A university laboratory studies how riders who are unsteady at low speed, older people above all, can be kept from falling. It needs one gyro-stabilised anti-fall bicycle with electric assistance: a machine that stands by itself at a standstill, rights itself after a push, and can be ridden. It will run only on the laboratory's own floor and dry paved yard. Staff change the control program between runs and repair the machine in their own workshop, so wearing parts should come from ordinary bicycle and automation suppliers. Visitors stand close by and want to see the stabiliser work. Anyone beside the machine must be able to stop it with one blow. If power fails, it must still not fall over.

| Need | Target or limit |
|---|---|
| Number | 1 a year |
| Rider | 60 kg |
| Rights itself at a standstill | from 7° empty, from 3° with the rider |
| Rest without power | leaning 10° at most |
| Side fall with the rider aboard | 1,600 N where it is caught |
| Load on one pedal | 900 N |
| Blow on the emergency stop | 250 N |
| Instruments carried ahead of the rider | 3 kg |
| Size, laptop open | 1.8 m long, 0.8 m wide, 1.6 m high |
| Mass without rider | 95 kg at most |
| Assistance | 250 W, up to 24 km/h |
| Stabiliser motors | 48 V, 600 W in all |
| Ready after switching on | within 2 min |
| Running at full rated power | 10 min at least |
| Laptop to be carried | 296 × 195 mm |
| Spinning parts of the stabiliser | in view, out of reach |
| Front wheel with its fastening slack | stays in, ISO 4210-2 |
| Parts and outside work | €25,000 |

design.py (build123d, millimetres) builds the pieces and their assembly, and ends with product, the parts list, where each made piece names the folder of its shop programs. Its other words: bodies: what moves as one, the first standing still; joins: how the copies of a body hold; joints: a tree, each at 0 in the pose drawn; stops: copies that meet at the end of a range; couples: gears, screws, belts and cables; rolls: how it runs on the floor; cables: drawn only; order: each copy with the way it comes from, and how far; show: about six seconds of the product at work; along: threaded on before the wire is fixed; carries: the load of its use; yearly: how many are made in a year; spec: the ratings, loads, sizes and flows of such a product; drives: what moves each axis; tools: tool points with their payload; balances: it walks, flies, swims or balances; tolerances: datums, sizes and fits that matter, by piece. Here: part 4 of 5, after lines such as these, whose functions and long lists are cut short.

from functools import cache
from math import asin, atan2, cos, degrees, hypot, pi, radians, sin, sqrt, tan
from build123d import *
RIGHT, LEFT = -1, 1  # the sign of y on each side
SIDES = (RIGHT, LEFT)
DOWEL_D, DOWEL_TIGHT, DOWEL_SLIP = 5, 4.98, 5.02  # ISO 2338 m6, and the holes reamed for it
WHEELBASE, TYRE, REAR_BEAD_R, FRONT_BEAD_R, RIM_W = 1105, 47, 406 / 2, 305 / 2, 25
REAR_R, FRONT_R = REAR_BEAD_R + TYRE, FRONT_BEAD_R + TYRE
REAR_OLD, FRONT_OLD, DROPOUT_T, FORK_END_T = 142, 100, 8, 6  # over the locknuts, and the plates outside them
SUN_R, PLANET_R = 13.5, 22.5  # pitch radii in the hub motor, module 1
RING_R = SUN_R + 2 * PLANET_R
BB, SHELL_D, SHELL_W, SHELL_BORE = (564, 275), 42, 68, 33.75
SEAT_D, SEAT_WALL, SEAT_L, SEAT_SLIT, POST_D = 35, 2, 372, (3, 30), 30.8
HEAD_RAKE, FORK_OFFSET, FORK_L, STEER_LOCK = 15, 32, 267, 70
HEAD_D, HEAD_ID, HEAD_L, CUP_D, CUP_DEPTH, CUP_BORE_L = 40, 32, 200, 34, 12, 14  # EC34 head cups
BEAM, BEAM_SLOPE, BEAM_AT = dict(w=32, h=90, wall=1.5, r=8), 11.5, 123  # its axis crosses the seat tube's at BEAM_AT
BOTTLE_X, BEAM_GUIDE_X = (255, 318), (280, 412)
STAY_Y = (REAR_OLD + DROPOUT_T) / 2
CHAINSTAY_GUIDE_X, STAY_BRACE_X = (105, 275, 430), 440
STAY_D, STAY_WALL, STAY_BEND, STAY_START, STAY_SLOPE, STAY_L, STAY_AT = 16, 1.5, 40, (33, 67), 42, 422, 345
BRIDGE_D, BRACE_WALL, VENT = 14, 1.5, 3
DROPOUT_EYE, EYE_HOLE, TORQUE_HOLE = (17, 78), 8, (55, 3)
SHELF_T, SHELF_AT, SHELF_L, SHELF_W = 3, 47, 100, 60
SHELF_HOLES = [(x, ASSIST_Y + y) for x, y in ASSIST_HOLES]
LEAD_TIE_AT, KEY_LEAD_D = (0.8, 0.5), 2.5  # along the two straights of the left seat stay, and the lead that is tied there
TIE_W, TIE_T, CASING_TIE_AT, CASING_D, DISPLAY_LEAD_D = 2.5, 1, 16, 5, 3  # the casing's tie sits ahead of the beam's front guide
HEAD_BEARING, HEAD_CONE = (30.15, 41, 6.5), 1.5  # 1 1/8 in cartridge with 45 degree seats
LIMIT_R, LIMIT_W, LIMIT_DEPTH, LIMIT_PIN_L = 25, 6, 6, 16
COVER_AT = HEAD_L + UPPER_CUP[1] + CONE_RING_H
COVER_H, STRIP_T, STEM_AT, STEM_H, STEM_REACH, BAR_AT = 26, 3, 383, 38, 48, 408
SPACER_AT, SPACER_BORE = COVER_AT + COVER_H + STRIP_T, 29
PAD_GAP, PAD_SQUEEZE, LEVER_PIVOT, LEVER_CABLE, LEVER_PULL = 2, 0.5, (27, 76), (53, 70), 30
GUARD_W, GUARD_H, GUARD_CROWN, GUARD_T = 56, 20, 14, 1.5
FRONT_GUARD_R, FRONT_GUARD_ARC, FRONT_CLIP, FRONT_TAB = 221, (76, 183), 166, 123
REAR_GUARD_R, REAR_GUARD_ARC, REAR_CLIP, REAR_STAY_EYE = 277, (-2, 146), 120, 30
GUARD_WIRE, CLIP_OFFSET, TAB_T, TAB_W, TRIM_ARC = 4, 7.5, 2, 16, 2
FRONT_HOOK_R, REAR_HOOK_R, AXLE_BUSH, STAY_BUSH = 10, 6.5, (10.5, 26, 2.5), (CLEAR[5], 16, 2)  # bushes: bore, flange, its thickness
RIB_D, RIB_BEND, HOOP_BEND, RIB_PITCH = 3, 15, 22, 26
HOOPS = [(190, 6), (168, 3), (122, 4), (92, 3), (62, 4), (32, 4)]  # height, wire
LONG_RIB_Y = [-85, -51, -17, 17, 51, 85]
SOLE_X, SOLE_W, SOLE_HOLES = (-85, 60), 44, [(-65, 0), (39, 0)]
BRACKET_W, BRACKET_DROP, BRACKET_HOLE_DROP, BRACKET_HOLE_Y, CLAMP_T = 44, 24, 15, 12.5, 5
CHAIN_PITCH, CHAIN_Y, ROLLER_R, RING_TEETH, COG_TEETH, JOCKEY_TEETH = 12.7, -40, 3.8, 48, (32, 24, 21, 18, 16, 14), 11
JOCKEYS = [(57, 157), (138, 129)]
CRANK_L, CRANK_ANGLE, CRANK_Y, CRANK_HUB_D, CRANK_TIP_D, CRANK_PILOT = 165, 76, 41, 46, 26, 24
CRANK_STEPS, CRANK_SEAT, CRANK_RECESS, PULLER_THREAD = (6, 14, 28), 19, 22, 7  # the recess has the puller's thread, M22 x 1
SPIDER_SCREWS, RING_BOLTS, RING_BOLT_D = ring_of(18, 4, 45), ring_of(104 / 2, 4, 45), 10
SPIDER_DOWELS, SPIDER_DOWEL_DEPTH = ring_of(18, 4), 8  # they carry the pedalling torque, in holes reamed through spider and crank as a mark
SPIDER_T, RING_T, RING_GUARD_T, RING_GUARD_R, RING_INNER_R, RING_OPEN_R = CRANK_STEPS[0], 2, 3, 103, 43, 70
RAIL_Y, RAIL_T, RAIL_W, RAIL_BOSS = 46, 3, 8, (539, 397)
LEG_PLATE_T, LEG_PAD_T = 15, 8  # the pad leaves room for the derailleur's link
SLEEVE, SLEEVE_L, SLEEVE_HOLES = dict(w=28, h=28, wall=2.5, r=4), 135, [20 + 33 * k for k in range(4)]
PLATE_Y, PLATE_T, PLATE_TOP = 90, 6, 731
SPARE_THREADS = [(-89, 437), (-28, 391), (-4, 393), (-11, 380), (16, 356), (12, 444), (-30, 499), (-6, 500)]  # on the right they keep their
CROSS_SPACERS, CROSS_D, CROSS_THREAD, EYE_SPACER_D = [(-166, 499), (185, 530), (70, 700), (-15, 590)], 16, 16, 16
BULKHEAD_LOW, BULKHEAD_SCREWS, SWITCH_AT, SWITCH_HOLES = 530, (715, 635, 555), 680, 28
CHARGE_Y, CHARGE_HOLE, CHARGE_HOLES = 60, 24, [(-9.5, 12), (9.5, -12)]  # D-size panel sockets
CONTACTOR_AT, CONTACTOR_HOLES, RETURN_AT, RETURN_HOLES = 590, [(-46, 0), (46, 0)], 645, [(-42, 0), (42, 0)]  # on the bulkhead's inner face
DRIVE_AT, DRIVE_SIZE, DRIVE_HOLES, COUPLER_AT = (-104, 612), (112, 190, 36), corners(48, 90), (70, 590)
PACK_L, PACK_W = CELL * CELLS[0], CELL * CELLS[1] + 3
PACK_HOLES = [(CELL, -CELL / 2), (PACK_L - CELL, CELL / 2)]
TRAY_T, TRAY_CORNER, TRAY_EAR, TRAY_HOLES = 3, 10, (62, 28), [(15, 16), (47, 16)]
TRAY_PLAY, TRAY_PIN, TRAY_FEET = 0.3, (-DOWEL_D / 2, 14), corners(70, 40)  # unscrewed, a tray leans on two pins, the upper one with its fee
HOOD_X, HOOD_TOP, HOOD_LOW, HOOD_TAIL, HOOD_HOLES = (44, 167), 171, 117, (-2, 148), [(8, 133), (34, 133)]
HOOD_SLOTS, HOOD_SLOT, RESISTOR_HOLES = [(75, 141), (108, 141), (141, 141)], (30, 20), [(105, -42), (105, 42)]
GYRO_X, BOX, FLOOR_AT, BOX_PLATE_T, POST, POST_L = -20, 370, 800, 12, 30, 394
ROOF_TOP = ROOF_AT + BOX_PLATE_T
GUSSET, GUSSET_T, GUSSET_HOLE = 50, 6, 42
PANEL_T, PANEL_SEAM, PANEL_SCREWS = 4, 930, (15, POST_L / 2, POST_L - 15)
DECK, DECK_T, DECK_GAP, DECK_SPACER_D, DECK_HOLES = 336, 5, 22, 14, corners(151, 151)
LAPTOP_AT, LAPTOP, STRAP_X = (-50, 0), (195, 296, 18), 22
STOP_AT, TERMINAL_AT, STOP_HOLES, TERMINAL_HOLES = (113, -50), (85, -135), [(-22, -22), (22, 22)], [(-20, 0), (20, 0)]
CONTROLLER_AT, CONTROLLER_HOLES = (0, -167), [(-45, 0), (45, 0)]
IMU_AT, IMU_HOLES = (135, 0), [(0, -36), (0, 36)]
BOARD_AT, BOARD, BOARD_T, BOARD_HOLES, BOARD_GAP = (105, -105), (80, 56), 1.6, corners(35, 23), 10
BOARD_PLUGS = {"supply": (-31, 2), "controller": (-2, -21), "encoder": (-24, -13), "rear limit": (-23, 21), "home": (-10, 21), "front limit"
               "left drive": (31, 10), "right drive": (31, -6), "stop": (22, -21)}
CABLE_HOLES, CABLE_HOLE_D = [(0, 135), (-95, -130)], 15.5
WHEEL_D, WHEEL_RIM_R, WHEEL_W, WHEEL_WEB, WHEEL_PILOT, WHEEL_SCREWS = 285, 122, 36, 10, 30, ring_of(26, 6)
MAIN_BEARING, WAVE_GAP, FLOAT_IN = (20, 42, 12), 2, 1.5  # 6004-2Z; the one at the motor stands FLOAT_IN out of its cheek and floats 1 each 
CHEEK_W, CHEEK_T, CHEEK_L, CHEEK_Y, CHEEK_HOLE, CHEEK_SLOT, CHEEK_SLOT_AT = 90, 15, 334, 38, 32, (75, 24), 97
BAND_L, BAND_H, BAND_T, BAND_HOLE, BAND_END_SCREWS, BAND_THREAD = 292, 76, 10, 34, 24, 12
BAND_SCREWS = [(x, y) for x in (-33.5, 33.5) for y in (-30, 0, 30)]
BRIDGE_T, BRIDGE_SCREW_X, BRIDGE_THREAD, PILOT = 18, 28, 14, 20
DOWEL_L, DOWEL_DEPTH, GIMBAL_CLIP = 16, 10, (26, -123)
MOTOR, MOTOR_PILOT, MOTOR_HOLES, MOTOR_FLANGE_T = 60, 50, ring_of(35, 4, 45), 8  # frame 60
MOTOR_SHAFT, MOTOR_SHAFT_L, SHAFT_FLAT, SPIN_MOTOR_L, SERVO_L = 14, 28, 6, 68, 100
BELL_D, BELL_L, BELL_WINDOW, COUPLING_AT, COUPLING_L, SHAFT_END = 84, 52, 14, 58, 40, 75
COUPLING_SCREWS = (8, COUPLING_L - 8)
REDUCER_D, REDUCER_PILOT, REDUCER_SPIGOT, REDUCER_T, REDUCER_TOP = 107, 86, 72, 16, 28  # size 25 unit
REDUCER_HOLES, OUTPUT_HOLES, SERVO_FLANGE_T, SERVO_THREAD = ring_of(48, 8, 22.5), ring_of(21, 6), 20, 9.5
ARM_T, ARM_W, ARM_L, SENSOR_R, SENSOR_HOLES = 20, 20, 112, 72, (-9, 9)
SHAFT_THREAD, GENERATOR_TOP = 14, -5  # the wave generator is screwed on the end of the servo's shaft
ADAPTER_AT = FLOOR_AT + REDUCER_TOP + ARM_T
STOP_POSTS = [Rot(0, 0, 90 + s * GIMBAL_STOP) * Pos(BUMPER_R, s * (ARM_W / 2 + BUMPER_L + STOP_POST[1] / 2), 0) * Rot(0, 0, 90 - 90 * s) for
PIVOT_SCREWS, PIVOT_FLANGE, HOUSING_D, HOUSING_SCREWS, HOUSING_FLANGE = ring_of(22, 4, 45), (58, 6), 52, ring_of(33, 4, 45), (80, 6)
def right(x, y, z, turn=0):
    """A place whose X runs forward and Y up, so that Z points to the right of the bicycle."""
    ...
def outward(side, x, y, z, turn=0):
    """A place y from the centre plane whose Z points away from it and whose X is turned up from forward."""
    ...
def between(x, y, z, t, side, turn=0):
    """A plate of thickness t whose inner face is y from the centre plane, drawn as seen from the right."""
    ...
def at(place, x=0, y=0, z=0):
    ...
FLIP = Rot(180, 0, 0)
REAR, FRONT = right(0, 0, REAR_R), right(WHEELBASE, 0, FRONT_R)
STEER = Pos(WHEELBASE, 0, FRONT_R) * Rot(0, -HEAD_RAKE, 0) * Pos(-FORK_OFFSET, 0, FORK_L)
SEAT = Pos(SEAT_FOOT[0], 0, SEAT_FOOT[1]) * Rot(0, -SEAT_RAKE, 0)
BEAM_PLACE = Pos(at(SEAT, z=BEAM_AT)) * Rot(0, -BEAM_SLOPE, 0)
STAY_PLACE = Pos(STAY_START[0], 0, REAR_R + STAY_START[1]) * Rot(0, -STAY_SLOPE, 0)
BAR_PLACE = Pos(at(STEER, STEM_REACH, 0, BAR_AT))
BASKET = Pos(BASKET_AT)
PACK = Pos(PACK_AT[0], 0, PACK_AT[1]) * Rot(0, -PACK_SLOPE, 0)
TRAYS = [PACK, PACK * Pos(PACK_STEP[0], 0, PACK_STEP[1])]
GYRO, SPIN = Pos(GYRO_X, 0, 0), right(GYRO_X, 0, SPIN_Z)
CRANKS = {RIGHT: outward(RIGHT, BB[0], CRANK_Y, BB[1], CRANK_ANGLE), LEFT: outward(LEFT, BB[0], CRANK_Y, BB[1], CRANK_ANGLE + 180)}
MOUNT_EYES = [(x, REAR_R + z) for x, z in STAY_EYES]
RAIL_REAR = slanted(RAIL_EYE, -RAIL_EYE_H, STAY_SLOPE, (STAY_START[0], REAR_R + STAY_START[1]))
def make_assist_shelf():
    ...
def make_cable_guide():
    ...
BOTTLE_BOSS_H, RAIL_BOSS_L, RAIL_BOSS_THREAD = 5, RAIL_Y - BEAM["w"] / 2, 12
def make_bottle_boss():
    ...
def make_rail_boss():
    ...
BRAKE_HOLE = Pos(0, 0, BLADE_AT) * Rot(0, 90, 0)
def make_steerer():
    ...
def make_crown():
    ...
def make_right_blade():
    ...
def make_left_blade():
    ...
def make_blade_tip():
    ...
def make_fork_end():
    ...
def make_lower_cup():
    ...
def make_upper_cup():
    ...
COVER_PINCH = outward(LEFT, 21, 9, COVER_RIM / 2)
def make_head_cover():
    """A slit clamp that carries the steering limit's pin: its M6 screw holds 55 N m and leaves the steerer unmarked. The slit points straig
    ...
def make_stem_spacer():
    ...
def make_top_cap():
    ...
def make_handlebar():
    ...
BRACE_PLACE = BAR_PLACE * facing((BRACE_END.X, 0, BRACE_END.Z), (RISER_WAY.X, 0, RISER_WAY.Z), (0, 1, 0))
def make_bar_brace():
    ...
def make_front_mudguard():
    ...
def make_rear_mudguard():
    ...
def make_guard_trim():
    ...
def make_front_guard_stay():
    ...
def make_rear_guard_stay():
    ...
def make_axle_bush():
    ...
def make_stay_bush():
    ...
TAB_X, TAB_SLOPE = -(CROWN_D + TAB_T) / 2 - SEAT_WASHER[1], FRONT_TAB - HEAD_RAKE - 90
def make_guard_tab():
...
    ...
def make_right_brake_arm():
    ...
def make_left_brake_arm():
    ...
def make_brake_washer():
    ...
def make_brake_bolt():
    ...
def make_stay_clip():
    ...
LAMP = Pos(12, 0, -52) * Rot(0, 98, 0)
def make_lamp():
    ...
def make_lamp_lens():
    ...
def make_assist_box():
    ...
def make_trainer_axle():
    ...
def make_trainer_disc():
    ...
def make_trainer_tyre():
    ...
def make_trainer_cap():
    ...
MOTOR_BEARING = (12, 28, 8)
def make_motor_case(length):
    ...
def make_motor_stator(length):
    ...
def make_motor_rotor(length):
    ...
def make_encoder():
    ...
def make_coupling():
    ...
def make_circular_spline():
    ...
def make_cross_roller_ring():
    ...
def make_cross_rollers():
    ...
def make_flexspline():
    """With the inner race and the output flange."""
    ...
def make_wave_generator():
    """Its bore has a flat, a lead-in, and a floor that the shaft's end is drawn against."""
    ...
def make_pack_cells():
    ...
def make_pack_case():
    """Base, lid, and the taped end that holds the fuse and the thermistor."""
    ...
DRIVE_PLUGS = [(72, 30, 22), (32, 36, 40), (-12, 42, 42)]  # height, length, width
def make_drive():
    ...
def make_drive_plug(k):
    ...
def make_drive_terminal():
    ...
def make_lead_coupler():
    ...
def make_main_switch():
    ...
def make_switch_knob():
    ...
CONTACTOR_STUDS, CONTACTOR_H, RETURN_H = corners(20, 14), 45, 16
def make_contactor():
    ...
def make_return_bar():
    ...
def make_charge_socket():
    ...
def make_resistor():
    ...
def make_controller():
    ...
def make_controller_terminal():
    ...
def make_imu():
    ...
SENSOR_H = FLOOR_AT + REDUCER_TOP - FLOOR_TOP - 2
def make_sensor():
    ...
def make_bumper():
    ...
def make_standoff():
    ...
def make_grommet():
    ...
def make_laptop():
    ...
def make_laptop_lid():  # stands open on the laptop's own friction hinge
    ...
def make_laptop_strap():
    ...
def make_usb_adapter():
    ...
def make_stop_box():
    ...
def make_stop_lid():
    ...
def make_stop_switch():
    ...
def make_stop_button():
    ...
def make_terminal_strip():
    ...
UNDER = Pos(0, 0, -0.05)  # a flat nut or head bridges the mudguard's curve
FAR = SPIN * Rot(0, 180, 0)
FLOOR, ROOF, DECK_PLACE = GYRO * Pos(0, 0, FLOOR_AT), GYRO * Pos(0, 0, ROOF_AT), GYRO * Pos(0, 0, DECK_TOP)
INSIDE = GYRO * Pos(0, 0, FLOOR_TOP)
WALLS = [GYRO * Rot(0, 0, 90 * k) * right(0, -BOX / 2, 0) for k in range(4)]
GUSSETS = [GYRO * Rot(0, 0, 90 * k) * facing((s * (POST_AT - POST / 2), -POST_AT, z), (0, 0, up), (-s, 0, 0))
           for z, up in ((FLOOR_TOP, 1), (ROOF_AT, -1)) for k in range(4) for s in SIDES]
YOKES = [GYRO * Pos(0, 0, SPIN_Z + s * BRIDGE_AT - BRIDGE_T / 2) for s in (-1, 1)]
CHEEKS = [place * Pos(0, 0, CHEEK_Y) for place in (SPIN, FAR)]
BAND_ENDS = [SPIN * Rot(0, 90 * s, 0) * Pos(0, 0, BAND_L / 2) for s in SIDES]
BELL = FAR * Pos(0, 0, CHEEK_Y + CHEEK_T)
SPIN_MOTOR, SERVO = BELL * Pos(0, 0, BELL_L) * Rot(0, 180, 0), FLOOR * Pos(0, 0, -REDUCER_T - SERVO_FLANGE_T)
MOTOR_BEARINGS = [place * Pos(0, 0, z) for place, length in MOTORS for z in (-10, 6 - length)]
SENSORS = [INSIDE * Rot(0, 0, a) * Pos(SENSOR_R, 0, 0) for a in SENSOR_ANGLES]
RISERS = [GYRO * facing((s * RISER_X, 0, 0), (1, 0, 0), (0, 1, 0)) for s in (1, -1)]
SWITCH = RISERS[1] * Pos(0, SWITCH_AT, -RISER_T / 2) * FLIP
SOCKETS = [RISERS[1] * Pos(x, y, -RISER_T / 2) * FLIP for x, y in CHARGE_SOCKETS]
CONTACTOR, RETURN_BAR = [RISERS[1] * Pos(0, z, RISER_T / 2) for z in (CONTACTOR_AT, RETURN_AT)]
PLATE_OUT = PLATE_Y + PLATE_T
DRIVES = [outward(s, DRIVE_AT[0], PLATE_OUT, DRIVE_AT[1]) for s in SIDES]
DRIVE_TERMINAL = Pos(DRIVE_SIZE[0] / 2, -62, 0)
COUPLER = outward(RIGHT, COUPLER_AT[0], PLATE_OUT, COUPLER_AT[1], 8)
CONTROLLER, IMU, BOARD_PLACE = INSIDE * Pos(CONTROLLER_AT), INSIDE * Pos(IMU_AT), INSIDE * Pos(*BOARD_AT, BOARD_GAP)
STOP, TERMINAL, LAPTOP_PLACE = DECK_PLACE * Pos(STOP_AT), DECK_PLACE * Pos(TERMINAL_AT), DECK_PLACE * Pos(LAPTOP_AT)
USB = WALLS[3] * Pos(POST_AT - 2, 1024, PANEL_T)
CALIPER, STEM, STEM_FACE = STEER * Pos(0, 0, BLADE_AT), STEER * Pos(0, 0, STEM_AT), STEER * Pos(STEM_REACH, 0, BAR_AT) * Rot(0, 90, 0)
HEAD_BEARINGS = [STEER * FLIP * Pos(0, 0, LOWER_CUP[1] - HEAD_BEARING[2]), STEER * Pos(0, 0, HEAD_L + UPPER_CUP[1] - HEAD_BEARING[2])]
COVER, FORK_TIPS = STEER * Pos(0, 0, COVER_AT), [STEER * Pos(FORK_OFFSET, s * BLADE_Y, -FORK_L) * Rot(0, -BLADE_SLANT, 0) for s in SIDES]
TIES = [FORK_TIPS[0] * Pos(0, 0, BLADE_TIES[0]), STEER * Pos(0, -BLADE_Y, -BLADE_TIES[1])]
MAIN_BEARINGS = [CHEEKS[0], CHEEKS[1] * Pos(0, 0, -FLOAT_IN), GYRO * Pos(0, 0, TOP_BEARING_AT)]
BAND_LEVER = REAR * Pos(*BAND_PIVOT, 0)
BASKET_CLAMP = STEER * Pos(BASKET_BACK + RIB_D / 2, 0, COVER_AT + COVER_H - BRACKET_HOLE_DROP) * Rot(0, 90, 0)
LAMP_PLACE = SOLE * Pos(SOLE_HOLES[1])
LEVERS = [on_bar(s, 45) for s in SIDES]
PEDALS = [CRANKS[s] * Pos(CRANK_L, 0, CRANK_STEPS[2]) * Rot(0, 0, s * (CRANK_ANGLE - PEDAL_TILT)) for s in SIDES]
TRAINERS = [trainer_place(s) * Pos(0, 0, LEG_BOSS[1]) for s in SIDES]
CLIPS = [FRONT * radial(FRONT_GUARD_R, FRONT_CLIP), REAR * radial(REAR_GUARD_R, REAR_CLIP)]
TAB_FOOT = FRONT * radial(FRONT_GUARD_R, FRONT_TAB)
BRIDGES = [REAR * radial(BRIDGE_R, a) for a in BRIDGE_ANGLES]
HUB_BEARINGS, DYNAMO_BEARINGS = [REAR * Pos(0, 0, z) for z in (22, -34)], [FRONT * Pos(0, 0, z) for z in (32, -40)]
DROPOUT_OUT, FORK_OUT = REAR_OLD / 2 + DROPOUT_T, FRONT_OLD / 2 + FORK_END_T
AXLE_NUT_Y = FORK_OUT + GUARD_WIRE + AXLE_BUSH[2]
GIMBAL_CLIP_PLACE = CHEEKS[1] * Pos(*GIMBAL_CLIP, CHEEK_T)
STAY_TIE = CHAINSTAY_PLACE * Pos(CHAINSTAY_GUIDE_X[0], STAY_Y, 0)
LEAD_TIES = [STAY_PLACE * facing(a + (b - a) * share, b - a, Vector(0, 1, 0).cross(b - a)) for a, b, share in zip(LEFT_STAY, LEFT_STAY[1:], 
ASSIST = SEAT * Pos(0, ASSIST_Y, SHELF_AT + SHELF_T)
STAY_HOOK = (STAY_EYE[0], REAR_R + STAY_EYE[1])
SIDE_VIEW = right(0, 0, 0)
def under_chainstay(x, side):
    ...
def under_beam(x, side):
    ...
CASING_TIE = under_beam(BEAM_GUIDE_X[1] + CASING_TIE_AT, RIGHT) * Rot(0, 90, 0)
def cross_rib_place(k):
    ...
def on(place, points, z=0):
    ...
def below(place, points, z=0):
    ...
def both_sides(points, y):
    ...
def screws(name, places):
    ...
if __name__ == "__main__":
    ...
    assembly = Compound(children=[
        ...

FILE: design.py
        SEAT * Pos(0, 0, SHELF_AT) * make_assist_shelf(),  # Assist shelf-1
        *[under_chainstay(x, s) * make_cable_guide() for s in SIDES for x in CHAINSTAY_GUIDE_X[s == LEFT:]],  # Cable guide
        STAY_TIE * make_stay_tie(),  # Stay tie-1
        *[place * make_lead_tie() for place in LEAD_TIES],  # Lead tie
        CASING_TIE * make_casing_tie(),  # Casing tie-1
        *[under_beam(x, s) * make_cable_guide() for s in SIDES for x in BEAM_GUIDE_X],  # Cable guide
        *[BEAM_PLACE * Pos(x, 0, BEAM["h"] / 2) * make_bottle_boss() for x in BOTTLE_X],  # Bottle boss
        *screws("Bottle screw", [BEAM_PLACE * Pos(x, 0, BEAM["h"] / 2 + BOTTLE_BOSS_H) for x in BOTTLE_X]),  # Bottle screw
        outward(RIGHT, RAIL_BOSS[0], BEAM["w"] / 2, RAIL_BOSS[1]) * make_rail_boss(),  # Rail boss-1
        ASSIST * make_assist_box(),  # Assist box-1
        *screws("Assist screw", below(SEAT, SHELF_HOLES, SHELF_AT)),  # Assist screw
        SEAT * make_seat_post(),  # Seat post-1
        make_saddle(),  # Saddle-1
        SEAT * Pos(0, 0, SEAT_L) * make_seat_clamp(),  # Seat clamp-1
        SEAT * Pos(0, 0, SEAT_L) * make_seat_lever(),  # Seat lever-1
        # fork and headset
        STEER * make_steerer(),  # Steerer-1
        STEER * make_crown(),  # Crown-1
        STEER * make_right_blade(),  # Right blade-1
        STEER * make_left_blade(),  # Left blade-1
        *[place * make_blade_tip() for place in FORK_TIPS],  # Blade tip
        *[place * Rot(0, 0, 90 + 90 * s) * right(0, FORK_END_T / 2, 0) * make_fork_end() for s, place in zip(SIDES, FORK_TIPS)],  # Fork end
        *[place * make_blade_tie() for place in TIES],  # Blade tie
        STEER * FLIP * make_lower_cup(),  # Lower cup-1
        STEER * Pos(0, 0, HEAD_L) * make_upper_cup(),  # Upper cup-1
        *[place * make_head_inner_ring() for place in HEAD_BEARINGS],  # Head inner ring
        *[place * make_head_outer_ring() for place in HEAD_BEARINGS],  # Head outer ring
        HEAD_BEARINGS[0] * Pos(0, 0, HEAD_BEARING[2]) * make_crown_race(),  # Crown race-1
        HEAD_BEARINGS[1] * Pos(0, 0, HEAD_BEARING[2]) * make_compression_ring(),  # Compression ring-1
        COVER * make_head_cover(),  # Head cover-1
        COVER * Pos(-LIMIT_R, 0, -LIMIT_DEPTH) * make_dowel(DOWEL_D, LIMIT_PIN_L),  # Limit pin-1
        *screws("Cover screw", [COVER * COVER_PINCH]),  # Cover screw
        STEER * Pos(0, 0, SPACER_AT) * make_stem_spacer(),  # Stem spacer-1
        STEM * make_stem(),  # Stem-1
        *screws("Stem screw", [STEM * place for place in STEM_PINCH]),  # Stem screw
        STEM_FACE * make_stem_plate(),  # Stem plate-1
        *screws("Bar screw", on(STEM_FACE, BAR_BOLTS, 9)),  # Bar screw
        STEM * Pos(0, 0, 7) * make_star_nut(),  # Star nut-1
        STEM * Pos(0, 0, STEM_H) * make_top_cap(),  # Top cap-1
        *screws("Cap screw", [STEM * Pos(0, 0, STEM_H + 3)]),  # Cap screw
        # handlebar
        BAR_PLACE * make_handlebar(),  # Handlebar-1
        BRACE_PLACE * make_bar_brace(),  # Bar brace-1
        BRACE_PLACE * make_brace_pad(),  # Brace pad-1
        *[on_bar(s) * make_grip() for s in SIDES],  # Grip
        *[place * make_lever_bracket() for place in LEVERS],  # Lever bracket
        *[place * make_brake_lever() for place in LEVERS],  # Brake lever
        on_bar(RIGHT) * make_shifter(),  # Shifter-1
        on_bar(LEFT) * make_display(),  # Display-1
        BAR_PLACE * make_mirror_arm(),  # Mirror arm-1
        BAR_PLACE * Pos(MIRROR_AT) * make_mirror(),  # Mirror-1
        BAR_PLACE * Pos(MIRROR_AT) * make_mirror_glass(),  # Mirror glass-1
        BAR_PLACE * Pos(MIRROR_AT) * make_mirror_reflector(),  # Mirror reflector-1
        # front brake and mudguards
        CALIPER * make_right_brake_arm(),  # Right brake arm-1
        CALIPER * make_left_brake_arm(),  # Left brake arm-1
        STEER * BRAKE_HOLE * make_brake_bolt(),  # Brake bolt-1
        *[CALIPER * outward(s, FORK_OFFSET, 0, -PAD_DROP) * make_brake_pad() for s in SIDES],  # Brake pad
        *[STEER * BRAKE_HOLE * turn * make_brake_washer() for turn in (Pos(), FLIP)],  # Brake washer
        STEER * BRAKE_HOLE * FLIP * Pos(0, 0, TAB_T / 2 - TAB_X) * make_nut(6),  # Brake nut-1
        STEER * make_guard_tab(),  # Guard tab-1
        FRONT * make_front_mudguard(),  # Front mudguard-1
        FRONT * make_guard_trim(),  # Guard trim-1
        REAR * make_rear_mudguard(),  # Rear mudguard-1
        FRONT * Rot(0, 0, FRONT_CLIP) * make_front_guard_stay(),  # Front guard stay-1
        REAR * Rot(0, 0, REAR_CLIP) * make_rear_guard_stay(),  # Rear guard stay-1
        *[place * make_stay_clip() for place in CLIPS],  # Stay clip
        *screws("Clip screw", [place * Pos(0, 0, 6) for place in CLIPS]),  # Clip screw
        *screws("Guard screw", [TAB_FOOT * Pos(0, 0, TAB_T)]),  # Guard screw
        *[place * UNDER * Pos(0, 0, -GUARD_T) * FLIP * make_nut(4) for place in (*CLIPS, TAB_FOOT)],  # Guard nut
        *screws("Bridge screw", [place * UNDER * Pos(0, 0, -BRIDGE_D / 2 - GUARD_T) * FLIP for place in BRIDGES]),  # Bridge screw
        *[place * Pos(0, 0, BRIDGE_D / 2) * make_nut(5) for place in BRIDGES],  # Bridge nut
        *[place * FLIP * make_stay_bush() for place in both_sides([STAY_HOOK], DROPOUT_OUT + GUARD_WIRE + STAY_BUSH[2])],  # Stay bush
        *screws("Stay screw", both_sides([STAY_HOOK], DROPOUT_OUT + GUARD_WIRE + STAY_BUSH[2])),  # Stay screw
        # basket and lamp
        BASKET * Pos(0, 0, HOOPS[0][0]) * make_hoop(0),  # Basket rim-1
        BASKET * Pos(0, 0, HOOPS[1][0]) * make_hoop(1),  # Hoop A-1
        BASKET * Pos(0, 0, HOOPS[2][0]) * make_hoop(2),  # Hoop B-1
        BASKET * Pos(0, 0, HOOPS[3][0]) * make_hoop(3),  # Hoop C-1
        BASKET * Pos(0, 0, HOOPS[4][0]) * make_hoop(4),  # Hoop D-1
        BASKET * Pos(0, 0, HOOPS[5][0]) * make_hoop(5),  # Hoop E-1
        *[BASKET * Pos(0, y, 0) * Rot(0, 0, 90) * make_long_rib() for y in LONG_RIB_Y],  # Long rib
        cross_rib_place(0) * make_cross_rib(0),  # Cross rib A-1
        *[cross_rib_place(s) * make_cross_rib(1) for s in SIDES],  # Cross rib B
        *[cross_rib_place(2 * s) * make_cross_rib(2) for s in SIDES],  # Cross rib C
        *[cross_rib_place(3 * s) * make_cross_rib(3) for s in SIDES],  # Cross rib D
        SOLE * make_basket_sole(),  # Basket sole-1
        STEER * Pos(0, 0, COVER_AT + COVER_H) * make_basket_bracket(),  # Basket bracket-1
        BASKET_CLAMP * make_basket_clamp(),  # Basket clamp-1
        *screws("Basket screw", on(BASKET_CLAMP, [(0, s * BRACKET_HOLE_Y) for s in SIDES], CLAMP_T)),  # Basket screw
        *[place * make_nut(5) for place in below(BASKET_CLAMP, [(0, s * BRACKET_HOLE_Y) for s in SIDES], -RIB_D - STRIP_T)],  # Basket nut
        STEER * make_basket_prop(),  # Basket prop-1
        *screws("Sole screw", on(SOLE, SOLE_HOLES[:1], STRIP_T)),  # Sole screw
        SOLE * Pos(*SOLE_HOLES[0], -STRIP_T) * FLIP * make_nut(5),  # Sole nut-1
        LAMP_PLACE * Pos(0, 0, STRIP_T) * make_nut(5),  # Lamp nut-1
        LAMP_PLACE * make_lamp(),  # Lamp-1
        LAMP_PLACE * LAMP * make_lamp_lens(),  # Lamp lens-1
        # front wheel
        FRONT * make_front_tyre(),  # Front tyre-1
        FRONT * make_front_rim(),  # Front rim-1
        *[FRONT * place * make_spoke(FRONT_SPOKE_L) for place in FRONT_SPOKES],  # Front spoke
        FRONT * make_spoke_reflector(),  # Spoke reflector-1
        FRONT * make_dynamo_shell(),  # Dynamo shell-1
        FRONT * make_dynamo_axle(),  # Dynamo axle-1
        FRONT * make_dynamo_coil(),  # Dynamo coil-1
        *[place * make_inner_ring(*DYNAMO_BEARING) for place in DYNAMO_BEARINGS],  # Dynamo inner ring
        *[place * make_outer_ring(*DYNAMO_BEARING) for place in DYNAMO_BEARINGS],  # Dynamo outer ring
        *[place * FLIP * make_axle_bush() for place in both_sides([(WHEELBASE, FRONT_R)], AXLE_NUT_Y)],  # Axle bush
        *[place * make_nut(10) for place in both_sides([(WHEELBASE, FRONT_R)], AXLE_NUT_Y)],  # Front nut
        *[place * make_nut_cap() for place in both_sides([(WHEELBASE, FRONT_R)], AXLE_NUT_Y)],  # Nut cap
        # rear wheel with the assist motor
        REAR * make_rear_tyre(),  # Rear tyre-1
        REAR * make_rear_rim(),  # Rear rim-1
        *[REAR * place * make_spoke(REAR_SPOKE_L) for place in REAR_SPOKES],  # Rear spoke
        REAR * make_hub_shell(),  # Hub shell-1
        REAR * make_hub_cover(),  # Hub cover-1
        REAR * make_hub_axle(),  # Hub axle-1
        REAR * make_hub_stator(),  # Hub stator-1
        REAR * make_hub_winding(),  # Hub winding-1
        REAR * Pos(0, 0, -25.6) * make_ring(88, 120, BOARD_T),  # Hall board-1
        REAR * make_hub_rotor(),  # Hub rotor-1
        REAR * make_hub_carrier(),  # Hub carrier-1
        *[place * make_ring(8.1, 2 * PLANET_R - 0.4, 12) for place in on(REAR, PLANET_PINS, 3)],  # Planet
        REAR * Pos(0, 0, 3) * make_ring(2 * RING_R + 0.4, 136, 12),  # Ring gear-1
        *[place * make_inner_ring(*HUB_BEARING) for place in HUB_BEARINGS],  # Hub inner ring
        *[place * make_outer_ring(*HUB_BEARING) for place in HUB_BEARINGS],  # Hub outer ring
        REAR * make_freewheel_core(),  # Freewheel core-1
        REAR * make_freewheel(),  # Freewheel-1
        REAR * make_brake_drum(),  # Brake drum-1
        REAR * make_band_brake(),  # Band brake-1
        BAND_LEVER * make_band_lever(),  # Band lever-1
        *[place * make_ring(*WASHER[12]) for place in both_sides([(0, REAR_R)], LEG_Y)],  # Rear washer
        *[place * make_nut(12) for place in both_sides([(0, REAR_R)], LEG_Y + WASHER[12][2])],  # Rear nut
        # chain drive
        right(BB[0], 0, BB[1]) * make_cartridge(),  # Cartridge-1
        outward(LEFT, BB[0], SHELL_W / 2, BB[1]) * make_cartridge_cup(),  # Cartridge cup-1
        right(BB[0], 0, BB[1], CRANK_ANGLE) * make_spindle(),  # Spindle-1
        CRANKS[RIGHT] * make_right_crank(),  # Right crank-1
        CRANKS[LEFT] * make_left_crank(),  # Left crank-1
        *[CRANKS[s] * Pos(0, 0, CRANK_SEAT) * make_crank_bolt() for s in SIDES],  # Crank bolt
        *[CRANKS[s] * Pos(0, 0, CRANK_STEPS[2]) * make_crank_cap() for s in SIDES],  # Crank cap
        CRANKS[RIGHT] * make_spider(),  # Spider-1
        *screws("Spider screw", below(CRANKS[RIGHT], SPIDER_SCREWS)),  # Spider screw
        *[place * make_dowel(DOWEL_D, 12) for place in on(CRANKS[RIGHT], SPIDER_DOWELS)],  # Spider dowel
        CRANKS[RIGHT] * Pos(0, 0, -RING_T) * make_chainring(),  # Chainring-1
        CRANKS[RIGHT] * Pos(0, 0, SPIDER_T) * make_ring_guard(),  # Ring guard-1
        *[place * make_ring_nut() for place in below(CRANKS[RIGHT], RING_BOLTS, -RING_T)],  # Ring nut
        *[place * make_ring_bolt() for place in on(CRANKS[RIGHT], RING_BOLTS, SPIDER_T + RING_GUARD_T)],  # Ring bolt
        PEDALS[0] * make_pedal_spindle(),  # Pedal spindle-1
        PEDALS[1] * make_pedal_spindle(),  # Left pedal spindle-1
        *[place * make_pedal() for place in PEDALS],  # Pedal
        *[place * Rot(0, 0, a) * make_pedal_reflector() for place in PEDALS for a in (0, 180)],  # Pedal reflector
        right(0, CHAIN_Y, 0) * make_chain(),  # Chain-1
        SIDE_VIEW * make_derailleur(),  # Derailleur-1
        SIDE_VIEW * make_derailleur_cage(),  # Derailleur cage-1
        *[right(x, CHAIN_Y, z, tooth_phase(2 - k)) * make_jockey() for k, (x, z) in enumerate(JOCKEYS)],  # Jockey
        SIDE_VIEW * Pos(*HANGER_AT, DERAILLEUR_Z + LINK_T) * make_hanger_bolt(),  # Hanger bolt-1
        right(0, -RAIL_Y, 0) * make_chain_rail(),  # Chain rail-1
        SIDE_VIEW * Pos(*RAIL_REAR, RAIL_Y + RAIL_T) * make_rail_spacer(),  # Rail spacer-1
        *screws("Rail screw", on(SIDE_VIEW, [RAIL_BOSS], RAIL_Y + RAIL_T)),  # Rail screw
        *screws("Long rail screw", on(SIDE_VIEW, [RAIL_REAR], DROPOUT_OUT)),  # Long rail screw
        SIDE_VIEW * Pos(*RAIL_REAR, RAIL_Y) * FLIP * make_nut(5),  # Rail nut-1
        # training wheels
        *[between(0, DROPOUT_OUT, REAR_R, LEG_PAD_T, s) * make_leg_pad() for s in SIDES],  # Leg pad
        *[between(0, DROPOUT_OUT + LEG_PAD_T, REAR_R, LEG_PLATE_T, s) * make_leg_plate() for s in SIDES],  # Leg plate
        *screws("Torque screw", on(REAR, [TORQUE_HOLE], LEG_Y)),  # Torque screw
        *screws("Brake arm screw", below(REAR, [TORQUE_HOLE], -LEG_Y)),  # Brake arm screw
        *[leg_place(s) * make_leg_sleeve() for s in SIDES],  # Leg sleeve
        *[leg_place(s) * make_leg() for s in SIDES],  # Leg
        *screws("Leg screw", [leg_place(s) * Pos(SLEEVE_HOLES[-1], 0, SLEEVE["h"] / 2) for s in SIDES]),  # Leg screw
        *[leg_place(s) * Pos(SLEEVE_HOLES[-1], 0, -SLEEVE["h"] / 2) * FLIP * make_nut(6) for s in SIDES],  # Leg nut
        *[trainer_place(s) * make_leg_boss() for s in SIDES],  # Leg boss
        *[place * make_trainer_axle() for place in TRAINERS],  # Trainer axle
        *[place * make_trainer_disc() for place in TRAINERS],  # Trainer disc
        *[place * make_trainer_tyre() for place in TRAINERS],  # Trainer tyre
        *[place * make_trainer_cap() for place in TRAINERS],  # Trainer cap
        # mount, batteries and drives
        *[between(0, PLATE_Y, 0, PLATE_T, s) * make_side_plate() for s in SIDES],  # Side plate
        *[place * make_eye_spacer() for place in both_sides(MOUNT_EYES, DROPOUT_OUT)],  # Eye spacer
        *screws("Eye screw", both_sides(MOUNT_EYES, PLATE_OUT)),  # Eye screw
        *screws("Spare screw", on(SIDE_VIEW, SPARE_THREADS, PLATE_OUT)),  # Spare screw
        *[place * FLIP * make_dowel(DOWEL_D, 12) for place in both_sides(TRAY_PINS, PLATE_OUT)],  # Tray pin
        *[place * make_cross_spacer() for place in on(SIDE_VIEW, CROSS_SPACERS)],  # Cross spacer
        RISERS[0] * make_riser(),  # Riser-1
        RISERS[1] * make_bulkhead(),  # Bulkhead-1
        *screws("Plate screw", both_sides(CROSS_SPACERS + RISER_HOLES, PLATE_OUT)),  # Plate screw
        SWITCH * make_main_switch(),  # Main switch-1
        SWITCH * make_switch_knob(),  # Switch knob-1
        *screws("Switch screw", on(SWITCH, [(s * SWITCH_HOLES, 0) for s in SIDES], 6)),  # Switch screw
        *[place * make_charge_socket() for place in SOCKETS],  # Charge socket
        *screws("Socket screw", [p for place in SOCKETS for p in on(place, CHARGE_HOLES, 2)]),  # Socket screw
        CONTACTOR * make_contactor(),  # Contactor-1
        *screws("Contactor screw", on(CONTACTOR, CONTACTOR_HOLES, 4)),  # Contactor screw
        RETURN_BAR * make_return_bar(),  # Return bar-1
        *screws("Return screw", on(RETURN_BAR, RETURN_HOLES, 5)),  # Return screw
        *[place * make_pack_tray() for place in TRAYS],  # Pack tray
        *[place * make_tray_foot() for place in on(TRAYS[1], shifted(TRAY_FEET, (PACK_L / 2 + 8, 0)), -TRAY_T)],  # Tray foot
        *[place * make_pack_case() for place in TRAYS],  # Pack case
        *[place * make_pack_cells() for place in TRAYS],  # Pack cells
        *screws("Pack screw", [p for place in TRAYS for p in below(place, PACK_HOLES, -TRAY_T)]),  # Pack screw
        PACK * make_hood(),  # Hood-1
        *screws("Tray screw", both_sides(SHEET_HOLES, PLATE_OUT)),  # Tray screw
        *[place * FLIP * make_clinch_nut() for place in both_sides(SHEET_HOLES, EAR_OUT - TRAY_T)],  # Clinch nut
        PACK * Pos(RESISTOR_HOLES[0][0], 0, HOOD_TOP - TRAY_T) * make_resistor(),  # Braking resistor-1
        *screws("Resistor screw", on(PACK, RESISTOR_HOLES, HOOD_TOP)),  # Resistor screw
        *[place * make_drive() for place in DRIVES],  # Servo drive

        *[place * Pos(DRIVE_SIZE[0] / 2, DRIVE_PLUGS[0][0], 0) * make_drive_plug(0) for place in DRIVES],  # Link plug
        *[place * Pos(DRIVE_SIZE[0] / 2, DRIVE_PLUGS[1][0], 0) * make_drive_plug(1) for place in DRIVES],  # Signal plug
        *[place * Pos(DRIVE_SIZE[0] / 2, DRIVE_PLUGS[2][0], 0) * make_drive_plug(2) for place in DRIVES],  # Feedback plug
        *[place * DRIVE_TERMINAL * make_drive_terminal() for place in DRIVES],  # Power plug
        COUPLER * make_lead_coupler(),  # Lead coupler-1
        *screws("Drive screw", [*on(DRIVES[0], DRIVE_HOLES, 3), *on(DRIVES[1], DRIVE_HOLES, 3), COUPLER * Pos(0, 0, 3)]),  # Drive screw
        # gimbal drive
        FLOOR * make_floor_plate(),  # Floor plate-1
        *screws("Floor bolt", on(INSIDE, RISER_BOLTS)),  # Floor bolt
        FLOOR * make_circular_spline(),  # Circular spline-1
        FLOOR * make_cross_roller_ring(),  # Cross roller ring-1
        FLOOR * make_cross_rollers(),  # Cross rollers-1
        FLOOR * make_flexspline(),  # Flexspline-1
        FLOOR * make_wave_generator(),  # Wave generator-1
        *screws("Hub screw", [FLOOR * Pos(0, 0, GENERATOR_TOP)]),  # Hub screw
        SERVO * make_servo_flange(),  # Servo flange-1
        *screws("Reducer screw", below(SERVO, REDUCER_HOLES)),  # Reducer screw
        SERVO * make_motor_case(SERVO_L),  # Servo case-1
        SERVO * make_motor_stator(SERVO_L),  # Servo stator-1
        SERVO * make_motor_rotor(SERVO_L),  # Servo rotor-1
        SERVO * Pos(0, 0, -SERVO_L) * make_encoder(),  # Encoder-1
        *[place * make_inner_ring(*MOTOR_BEARING) for place in MOTOR_BEARINGS[2:]],  # Servo inner ring
        *[place * make_outer_ring(*MOTOR_BEARING) for place in MOTOR_BEARINGS[2:]],  # Servo outer ring
        *screws("Servo screw", below(SERVO, MOTOR_HOLES, -MOTOR_FLANGE_T)),  # Servo screw
        FLOOR * Pos(0, 0, REDUCER_TOP) * make_stop_arm(),  # Stop arm-1
        GYRO * Pos(0, 0, ADAPTER_AT) * make_output_adapter(),  # Output adapter-1
        *[INSIDE * place * make_stop_post() for place in STOP_POSTS],  # Stop post
        *[INSIDE * place * BUMPER_SEAT * make_bumper() for place in STOP_POSTS],  # Bumper
        *screws("Stop screw", below(FLOOR, STOP_BOLTS)),  # Stop screw
        *[place * make_sensor() for place in SENSORS],  # Gimbal sensor
        *screws("Sensor screw", [place * Pos(x, 0, SENSOR_H - 4) for place in SENSORS for x in SENSOR_HOLES]),  # Sensor screw
        # gimbal and flywheel
        YOKES[0] * make_lower_yoke(),  # Lower yoke-1
        YOKES[1] * make_upper_yoke(),  # Upper yoke-1
        *screws("Output screw", on(YOKES[0], OUTPUT_HOLES, BRIDGE_T - CAP_SEAT[6][1])),  # Output screw
        *[yoke * place * Pos(0, 0, -DOWEL_L / 2) * make_dowel(DOWEL_D, DOWEL_L) for yoke in YOKES for place in BRIDGE_DOWELS],  # Yoke dowel
        CHEEKS[0] * make_near_cheek(),  # Near cheek-1
        CHEEKS[1] * make_motor_cheek(),  # Motor cheek-1
        *screws("Cheek screw", [p for place in CHEEKS for p in on(place, CHEEK_SCREWS, CHEEK_T - CAP_SEAT[6][1])]),  # Cheek screw
        CHEEKS[0] * Pos(0, 0, -BAND_T) * make_band(),  # Band-1
        CHEEKS[1] * Pos(0, 0, -BAND_T) * make_motor_band(),  # Motor band-1
        *screws("Band screw", [p for place in CHEEKS for p in on(place, BAND_SCREWS, CHEEK_T - CAP_SEAT[5][1])]),  # Band screw
        *[place * make_band_end() for place in BAND_ENDS],  # Band end
        *screws("Band end screw", [p for place in BAND_ENDS for p in on(place, BAND_END_HOLES, BAND_T)]),  # Band end screw
        SPIN * make_flywheel(),  # Flywheel-1
        SPIN * make_spin_shaft(),  # Spin shaft-1
        *screws("Flywheel screw", on(SPIN, WHEEL_SCREWS, WHEEL_WEB / 2)),  # Flywheel screw
        *[place * make_inner_ring(*MAIN_BEARING) for place in MAIN_BEARINGS],  # Bearing inner ring
        *[place * make_outer_ring(*MAIN_BEARING) for place in MAIN_BEARINGS],  # Bearing outer ring
        MAIN_BEARINGS[1] * Pos(0, 0, MAIN_BEARING[2]) * make_ring(35, 41, WAVE_GAP),  # Wave washer-1
        FAR * Pos(0, 0, COUPLING_AT) * make_coupling(),  # Coupling-1
        *screws("Coupling screw", [FAR * Pos(0, SHAFT_FLAT + 10, COUPLING_AT + z) * Rot(-90, 0, 0) for z in COUPLING_SCREWS]),  # Coupling screw
        BELL * make_motor_bell(),  # Motor bell-1
        SPIN_MOTOR * make_motor_case(SPIN_MOTOR_L),  # Spin motor case-1
        SPIN_MOTOR * make_motor_stator(SPIN_MOTOR_L),  # Spin stator-1
        SPIN_MOTOR * make_motor_rotor(SPIN_MOTOR_L),  # Spin rotor-1
        *[place * make_inner_ring(*MOTOR_BEARING) for place in MOTOR_BEARINGS[:2]],  # Spin inner ring
        *[place * make_outer_ring(*MOTOR_BEARING) for place in MOTOR_BEARINGS[:2]],  # Spin outer ring
        *screws("Motor screw", below(SPIN_MOTOR, MOTOR_HOLES, -MOTOR_FLANGE_T)),  # Motor screw
        GIMBAL_CLIP_PLACE * make_cable_clip(),  # Cable clip-1
        *screws("Cable clip screw", [GIMBAL_CLIP_PLACE * Pos(0, 0, 2)]),  # Cable clip screw
        GYRO * Pos(0, 0, YOKE_TOP) * make_top_pivot(),  # Top pivot-1
        *screws("Pivot screw", on(GYRO, PIVOT_SCREWS, YOKE_TOP + PIVOT_FLANGE[1])),  # Pivot screw
        GYRO * Pos(0, 0, ROOF_TOP) * make_top_housing(),  # Top housing-1
        *screws("Housing screw", on(GYRO, HOUSING_SCREWS, ROOF_TOP + HOUSING_FLANGE[1])),  # Housing screw
        # box and electronics
        *[place * Rot(0, 0, 90 * k) * make_post() for k, place in enumerate(on(INSIDE, POSTS))],  # Post
        ROOF * make_top_plate(),  # Top plate-1
        *screws("Post screw", below(FLOOR, POSTS) + on(ROOF, POSTS, BOX_PLATE_T)),  # Post screw
        *[place * make_gusset() for place in GUSSETS],  # Gusset
        *screws("Gusset screw", [place * Pos(GUSSET_HOLE, 0, GUSSET_T) for place in GUSSETS]),  # Gusset screw
        *screws("Gusset screw", [place * Pos(GUSSET_T, 0, GUSSET_HOLE) * Rot(0, 90, 0) for place in GUSSETS]),  # Gusset screw
        WALLS[0] * make_upper_panel(),  # Upper panel-1
        WALLS[0] * make_lower_panel(),  # Lower panel-1
        *[place * make_panel() for place in WALLS[1:]],  # Panel
        *screws("Panel screw", [p for place in WALLS for p in on(place, panel_holes(FLOOR_AT, ROOF_TOP), PANEL_T)]),  # Panel screw
        CONTROLLER * make_controller(),  # Controller-1
        CONTROLLER * make_controller_terminal(),  # Controller terminal-1
        *screws("Controller screw", below(CONTROLLER, CONTROLLER_HOLES, -BOX_PLATE_T)),  # Controller screw
        IMU * make_imu(),  # Inertial sensor-1
        *screws("IMU screw", on(IMU, IMU_HOLES, 4)),  # IMU screw
        BOARD_PLACE * make_interface_board(),  # Interface board-1
        *[place * make_standoff() for place in on(BOARD_PLACE, BOARD_HOLES, -BOARD_GAP)],  # Standoff
        *screws("Board screw", on(BOARD_PLACE, BOARD_HOLES, BOARD_T)),  # Board screw
        *[place * make_grommet() for place in on(FLOOR, CABLE_HOLES)],  # Grommet
        USB * make_usb_adapter(),  # USB adapter-1
        # deck
        *[place * make_deck_spacer() for place in on(GYRO, [*DECK_HOLES, STOP_AT], ROOF_TOP)],  # Deck spacer
        *screws("Deck stud", on(GYRO, [STOP_AT], ROOF_TOP + 10)),  # Deck stud
        DECK_PLACE * Pos(0, 0, -DECK_T) * make_deck(),  # Deck-1
        *[place * make_ring(*WASHER[6]) for place in on(DECK_PLACE, DECK_HOLES)],  # Deck washer
        *screws("Deck screw", on(DECK_PLACE, DECK_HOLES, 12)),  # Deck screw
        *[place * Rot(0, 0, 135 + 90 * k) * make_wing_nut() for k, place in enumerate(on(DECK_PLACE, DECK_HOLES, WASHER_T))],  # Wing nut
        LAPTOP_PLACE * make_laptop(),  # Laptop-1
        LAPTOP_PLACE * Pos(LAPTOP[0] / 2, 0, LAPTOP[2]) * make_laptop_lid(),  # Laptop lid-1
        DECK_PLACE * Pos(STRAP_X, 0, 0) * make_laptop_strap(),  # Laptop strap-1
        STOP * make_stop_box(),  # Stop box-1
        STOP * make_stop_lid(),  # Stop lid-1
        STOP * make_stop_switch(),  # Stop switch-1
        STOP * make_stop_button(),  # Stop button-1
        TERMINAL * make_terminal_strip(),  # Terminal strip-1
        *screws("Deck unit screw", below(DECK_PLACE, DECK_SMALL_HOLES, -DECK_T)),  # Deck unit screw
    ])


# ---------------------------------------------------------------- cables

def cable(d, finish, *way_points):
    """A body's name holds for the points after it; at each point the cable heads between its neighbours."""
    body, spots = "frame", []
    for item in way_points:
        if isinstance(item, str):
            body = item
        else:
            spots.append((body, Vector(item)))
    chords = [(b - a).normalized() for (_, a), (_, b) in zip(spots, spots[1:])]
    ways = [(a + b).normalized() for a, b in zip([chords[0], *chords], [*chords, chords[-1]])]
    return {"d": d, "finish": finish, "through": [[body, list(point), list(heading)] for (body, point), heading in zip(spots, ways)]}


def socket(name):
    """Straight down into a header of the interface board."""
    return [at(BOARD_PLACE, *BOARD_PLUGS[name], z) for z in (22, BOARD_T + 7)]


def drive_lead(side, height, out=16):
    """Out of a plug of a servo drive, forward."""
    return [at(DRIVES[side > 0], DRIVE_SIZE[0] / 2 + out + x, height, 21) for x in (0, 12)]


def power_lead(side, pole):
    return drive_lead(side, DRIVE_TERMINAL.position.Y + 7.6 * (pole - 2.5))


def plug_lead(side, k):
    return drive_lead(side, *DRIVE_PLUGS[k][:2])


def strip_lead(k):
    """Out of a way of the terminal strip, over the deck's edge."""
    return [at(TERMINAL, 12 * k - 18, y, 15) for y in (-6, -26)]


def switch_lead(y, z):
    return [at(SWITCH, y, z, depth) for depth in (-40, -56)]


def contactor_lead(side, end):
    """Out of a pole's upper or lower stud."""
    return [at(CONTACTOR, side * CONTACTOR_STUDS[2][0], end * CONTACTOR_STUDS[2][1], CONTACTOR_H + z) for z in (6, 20)]


def return_lead(k):
    return [at(RETURN_BAR, 12 * k - 30, 0, RETURN_H + z) for z in (0, 18)]


def logic_lead(e):
    """Down the right panel and in through its notch; e: beside the middle one."""
    return [(44 + e, -186, 1250), (41 + e, -195, 1215), (38 + e, -194, 1153), (25 + e, -193, 1101), (-17 + e, -193, 1047), (-52 + e, -194, 986), (-70 + e, -202, 945),
            (GYRO_X + LEAD_NOTCH_X + e, -189, 924), (GYRO_X + LEAD_NOTCH_X + e, -170, 924), (-50, -138 - e, 915), (30, -112 - e, 875)]


def through_floor(k, x, y):
    """Down through a grommet."""
    return [at(FLOOR, CABLE_HOLES[k][0] + x, CABLE_HOLES[k][1] + y, z) for z in (BOX_PLATE_T + 14, BOX_PLATE_T + 2, -2, -14)]


def guided(side, count):
    """Back through the guides under the beam and the chainstay."""
    return ([under_beam(x, side).position for x in BEAM_GUIDE_X[::-1]] + [(699, side * 14, 392), (645, side * 24, 345), (602, side * 26, 275), (560, side * 26, 247)]
            + [under_chainstay(x, side).position for x in CHAINSTAY_GUIDE_X[::-1][:count]])


def tied(place, d, lead):
    """Through a tie, against the tube or casing that it goes round."""
    return [at(place, (d + lead) / 2, 0, z) for z in (-TIE_W, TIE_W)]


def lever_lead(k, name):
    x, z = LEVER_CABLE
    return [name, at(LEVERS[k], x, 0, z), "steering", at(LEVERS[k], x, 0, 44), at(LEVERS[k], x, 0, 20)]


RED_WIRE, BLACK_WIRE, GREY_WIRE, BLUE_WIRE, CASING = "#d8283a plastic", "#1b1b1e plastic", "#c4c4bc plastic", "#6f8fd8 plastic", "#ecece6 plastic"

# Rails: each drive has a pack of its own, so that neither pack feeds the other and the flywheel cannot feed the gimbal. They share only 0 V, on the return bar.
#   48 V gimbal rail, 11 A, 23 A peak: upper pack, its 20 A slow fuse, right pole of the main switch (50 A), right pole of the contactor (100 A), right drive. All 4 mm2.
#   48 V spin rail, 5 A, 15 A peak: lower pack, its fuse, the left poles, left drive. All 4 mm2.
#   48 V control rail, 0.4 A: from the main switch's left pole to way 3 of the terminal strip; 0 V on way 0. A link joins way 3 to the fused way 1.
#   12 V, 0.5 A and 5 V, 0.1 A: interface board, fed from way 1 ahead of the stop button, so that the logic stays on.
#   25 V, 15 A: assist battery with its controller.  6 V, 0.4 A: hub dynamo.  The laptop runs on its own battery.
#   Each pack is charged in place through its own socket on the bulkhead, with the main switch off.
# Stop button: it carries no motor current. Once it is pressed no drive gives torque, and the flywheel coasts in its closed box.
#   Contact 1, 0.2 A: way 3, the button, the fused way 2, the contactor's coil, return bar. Both motor rails open.
#   Contact 2: the controller's RUN output, the button, ENABLE of both drives, which a resistor on the board pulls low; the controller reads it back.
#   Contact 3: the key line of the assist controller. The hub motor is off.
# Loads
#   Gimbal servo, 11 A, limited to 23 A peak: right drive, power plug.  Its encoder: feedback plug, by way of the coupler, with a tap to the board.
#   Spin motor, 5 A, 15 A peak: left drive, power plug.  Its Hall sensors: feedback plug.  Both hang in a loop of 240 from the gimbal's clip.
#   Braking resistor: one half on each drive's shunt output, for the peaks when a drive brakes.  Drive enable and fault: signal plugs to the board.
#   Three gimbal sensors (12 V) and the inertial sensor (5 V): board, and on to the controller. The two limit sensors also bar the right drive's torque outward.
#   Controller: 12 V from the board, a serial link to each drive, and one to the laptop through the USB adapter.
#   Hub motor and its Hall sensors, torque sensor, display: assist controller.  Lamp: dynamo.
CABLES = [
    # from each pack: plus to the main switch, minus to the return bar, and the charge lead
    *[cable(d, finish, at(tray, -8, y, 20), at(tray, -28, y, 22), (90, side * 45 + y, 590), (20, side * 60 + y, 622), (-60, side * 58 + y, 645), *end)
      for tray, side, socket_place in zip(TRAYS, (LEFT, RIGHT), SOCKETS[::-1])
      for d, finish, y, end in ((4, RED_WIRE, -6 * side, [(-108, side * 22, 680), *switch_lead(side * 7, -7)[::-1]]), (4, BLACK_WIRE, 0, return_lead(2 + 2 * side)[::-1]),
                                (5, GREY_WIRE, 6 * side, [at(socket_place, z=-55), at(socket_place, z=-24)]))],
    # motor rails: main switch, contactor, drive, and back to the return bar
    *[cable(4, RED_WIRE, *switch_lead(s * 7, 7), (-110, s * 14, 655), (-98, s * 19, 622), *contactor_lead(s, 1)[::-1]) for s in SIDES],
    cable(4, RED_WIRE, *contactor_lead(RIGHT, -1), (-90, -48, 600), (-84, -76, 690), (-58, -82, 742), (0, -104, 752), (32, -124, 716), (42, -122, 632), (38, -120, 566),
          (18, -118, 534), *power_lead(RIGHT, 0)[::-1]),
    cable(4, RED_WIRE, *contactor_lead(LEFT, -1), (-90, 48, 600), (-84, 76, 690), (-58, 82, 746), (0, 104, 754), (24, 114, 732), (8, 117, 703), *power_lead(LEFT, 0)[::-1]),
    cable(4, BLACK_WIRE, *return_lead(1), (-118, -34, 668), (-100, -55, 710), (-65, -78, 748), (-10, -106, 746), (22, -110, 700), (28, -110, 619), (12, -115, 555),
          *power_lead(RIGHT, 1)[::-1]),
    cable(4, BLACK_WIRE, *return_lead(3), (-118, 28, 668), (-100, 55, 710), (-65, 78, 742), (-15, 108, 746), (14, 114, 718), (6, 117, 690), *power_lead(LEFT, 1)[::-1]),
    # control rail to the deck: plus, 0 V, and the link from way 3 to way 1
    cable(4, BLACK_WIRE, *switch_lead(11, 3), (-100, -35, 715), (-50, -85, 752), (50, -140, 772), (108, -190, 790), (127, -197, 860), (123, -194, 930), (121, -194, 1005),
          (112, -194, 1087), (94, -194, 1150), (85, -196, 1210), (82, -188, 1246), *strip_lead(3)[::-1]),
    cable(2.5, BLACK_WIRE, *return_lead(2), (-120, -22, 672), (-100, -31, 718), (-50, -82, 756), (50, -137, 776), (104, -192, 792), (123, -194, 860), (119, -192, 930),
          (117, -192, 1005), (107, -192, 1087), (76, -192, 1150), (54, -194, 1210), (49, -188, 1246), *strip_lead(0)[::-1]),
    cable(2.5, RED_WIRE, *[at(TERMINAL, *point) for point in ((18, 6, 15), (18, 18, 17), (6, 28, 27), (-6, 18, 17), (-6, 6, 15))]),
    # stop contact 1 and the contactor's coil
    cable(4, BLACK_WIRE, *strip_lead(3), (104, -188, 1250), (124, -201, 1219), (131, -205, 1176), (115, -206, 1124), (75, -206, 1107), (28, -205, 1131), (22, -202, 1182),
          (32, -198, 1234), (40, -170, 1272), (58, -122, 1276), at(STOP, -20, -48, 26), at(STOP, -20, -33, 26)),
    cable(4, RED_WIRE, at(STOP, -4, -33, 26), at(STOP, -5, -45, 25), at(TERMINAL, 7, 18, 16), at(TERMINAL, 6, 6, 15)),
    cable(4, RED_WIRE, *strip_lead(2), (60, -188, 1248), (50, -199, 1205), (80, -200, 1139), (105, -199, 1087), (114, -197, 1005), (116, -196, 929), (121, -199, 867),
          (104, -197, 812), (52, -146, 757), (10, -98, 742), (-70, -66, 735), (-125, -52, 665), (-148, -58, 622), at(CONTACTOR, -50, 20, 25), at(CONTACTOR, -36, 20, 25)),
    cable(2.5, BLACK_WIRE, at(CONTACTOR, 36, 20, 25), at(CONTACTOR, 48, 20, 25), (-140, 54, 626), (-130, 40, 643), *return_lead(5)[::-1]),
    # stop contacts 2 and 3, each on a twin lead: to the board, and along the left seat stay to the assist controller
    cable(2.5, BLACK_WIRE, at(STOP, 6, -33, 18), at(STOP, 6, -45, 18), (98, -130, 1252), (88, -160, 1249), (66, -176, 1252), *logic_lead(3), (90, -122, 866), *socket("stop")),
    cable(KEY_LEAD_D, BLACK_WIRE, at(STOP, 14, -33, 18), at(STOP, 14, -45, 18), (104, -135, 1252), (98, -178, 1248), (88, -193, 1210), (97, -191, 1150), (115, -191, 1087), (124, -191, 1005),
          (126, -191, 930), (129, -194, 860), (112, -194, 798), (98, -140, 772), (88, -40, 765), (92, 55, 735), (120, 76, 640), (158, 72, 528), (205, 62, 495), (246, 64, 488),
          *tied(LEAD_TIES[0], STAY_D, KEY_LEAD_D), at(STAY_PLACE, 400, STAY_Y, -10), *tied(LEAD_TIES[1], STAY_D, KEY_LEAD_D),
          *[at(SEAT, *point) for point in ((-28, 27, 329), (-8, 22, 308), (0, 21, 250), (-2, 21, 185))], at(ASSIST, -30, 20, 90), at(ASSIST, -32, 20, 70)),
    # gimbal servo, its encoder, and the braking resistor
    cable(6, BLACK_WIRE, *power_lead(RIGHT, 5), (18, -112, 585), (38, -106, 640), (36, -108, 710), (24, -93, 744), (4, -76, 728), (-16, -78, 698), at(SERVO, 0, -56, 16 - SERVO_L),
          at(SERVO, 0, -40, 16 - SERVO_L)),
    cable(6, BLACK_WIRE, *plug_lead(RIGHT, 2), (35, -108, 575), (66, -101, 515), (110, -101, 470), (165, -101, 468), (200, -101, 505), (190, -101, 548), (154, -101, 597),
          (143, -101, 663), (165, -104, 714), (204, -108, 724), (242, -109, 690), (255, -109, 618), (227, -109, 542), (176, -110, 509), (116, -110, 505),
          at(COUPLER, 0, -64, 8), at(COUPLER, 0, -45, 8)),
    cable(5, BLACK_WIRE, at(COUPLER, 0, 45, 8), at(COUPLER, 0, 65, 8), (54, -108, 712), (52, -93, 742), (50, -64, 726), (52, -28, 676),
          at(SERVO, 54, -2, -SERVO_L - 16), at(SERVO, 32, 0, -SERVO_L - 16)),
    cable(5, BLACK_WIRE, *power_lead(RIGHT, 3), (30, -110, 552), (70, -114, 520), (104, -116, 492), (152, -117, 484), (204, -117, 526), (230, -117, 602), (236, -117, 668),
          (207, -117, 719), (160, -113, 732), (118, -100, 742), (102, -72, 733), (115, -52, 695), (150, -40, 682), at(PACK, 70, -25, 157), at(PACK, 94, -25, 157)),
    cable(5, BLACK_WIRE, *power_lead(LEFT, 3), (25, 112, 690), (70, 102, 738), (100, 70, 735), (115, 52, 695), (150, 40, 682), at(PACK, 70, 25, 157), at(PACK, 94, 25, 157)),
    # spin motor and its Hall sensors
    *[cable(d, BLACK_WIRE, *lead, (20 + x, 122, 690), (x - 8, 133, 752), *through_floor(0, x, 0)[::-1], (-36 + x, 142 + x, 852), (-85, 142 + x, 866), (-114 - x, 112, 864),
            "gimbal", (-56, 76, 860 - x), *[at(GIMBAL_CLIP_PLACE, CLIP_LOOP[0] - x, y, CLIP_LOOP[1]) for y in (-18, -6, 6, 18)], (-26 + x, 84, 942), (-20 + x, 130, 950),
            at(SPIN_MOTOR, -x, -58, 16 - SPIN_MOTOR_L), at(SPIN_MOTOR, -x, -40, 16 - SPIN_MOTOR_L))
      for d, x, lead in ((6, -2.2, power_lead(LEFT, 5)), (4, 3, plug_lead(LEFT, 2)))],
    # logic supply, sensors and links
    *[cable(2.5, finish, *strip_lead(k), *logic_lead(3 * k - 3), *[point - Vector(0, 3 * k - 1.5, 0) for point in socket("supply")]) for k, finish in enumerate((BLACK_WIRE, RED_WIRE))],
    cable(5, GREY_WIRE, at(CONTROLLER, 60, 0, 62), at(CONTROLLER, 76, 2, 62), (80, -142, 866), *socket("controller")),
    cable(3, GREY_WIRE, at(IMU, -8, -30, 30), at(IMU, -8, -50, 36), (107, -72, 856), *socket("inertial")),
    cable(2.5, GREY_WIRE, at(SENSORS[0], 0, -7, 5), (46, -40, 817), (48, -66, 832), (72, -78, 858), *socket("front limit")),
    cable(2.5, GREY_WIRE, at(SENSORS[1], 0, -7, 5), (2, 64, 816), (26, 26, 816), (31, -10, 816), (34, -48, 818), (46, -74, 845), (64, -82, 858), *socket("home")),
    cable(2.5, GREY_WIRE, at(SENSORS[2], 0, 7, 5), (-85, -42, 816), (-55, -84, 816), (15, -90, 822), (48, -84, 852), *socket("rear limit")),
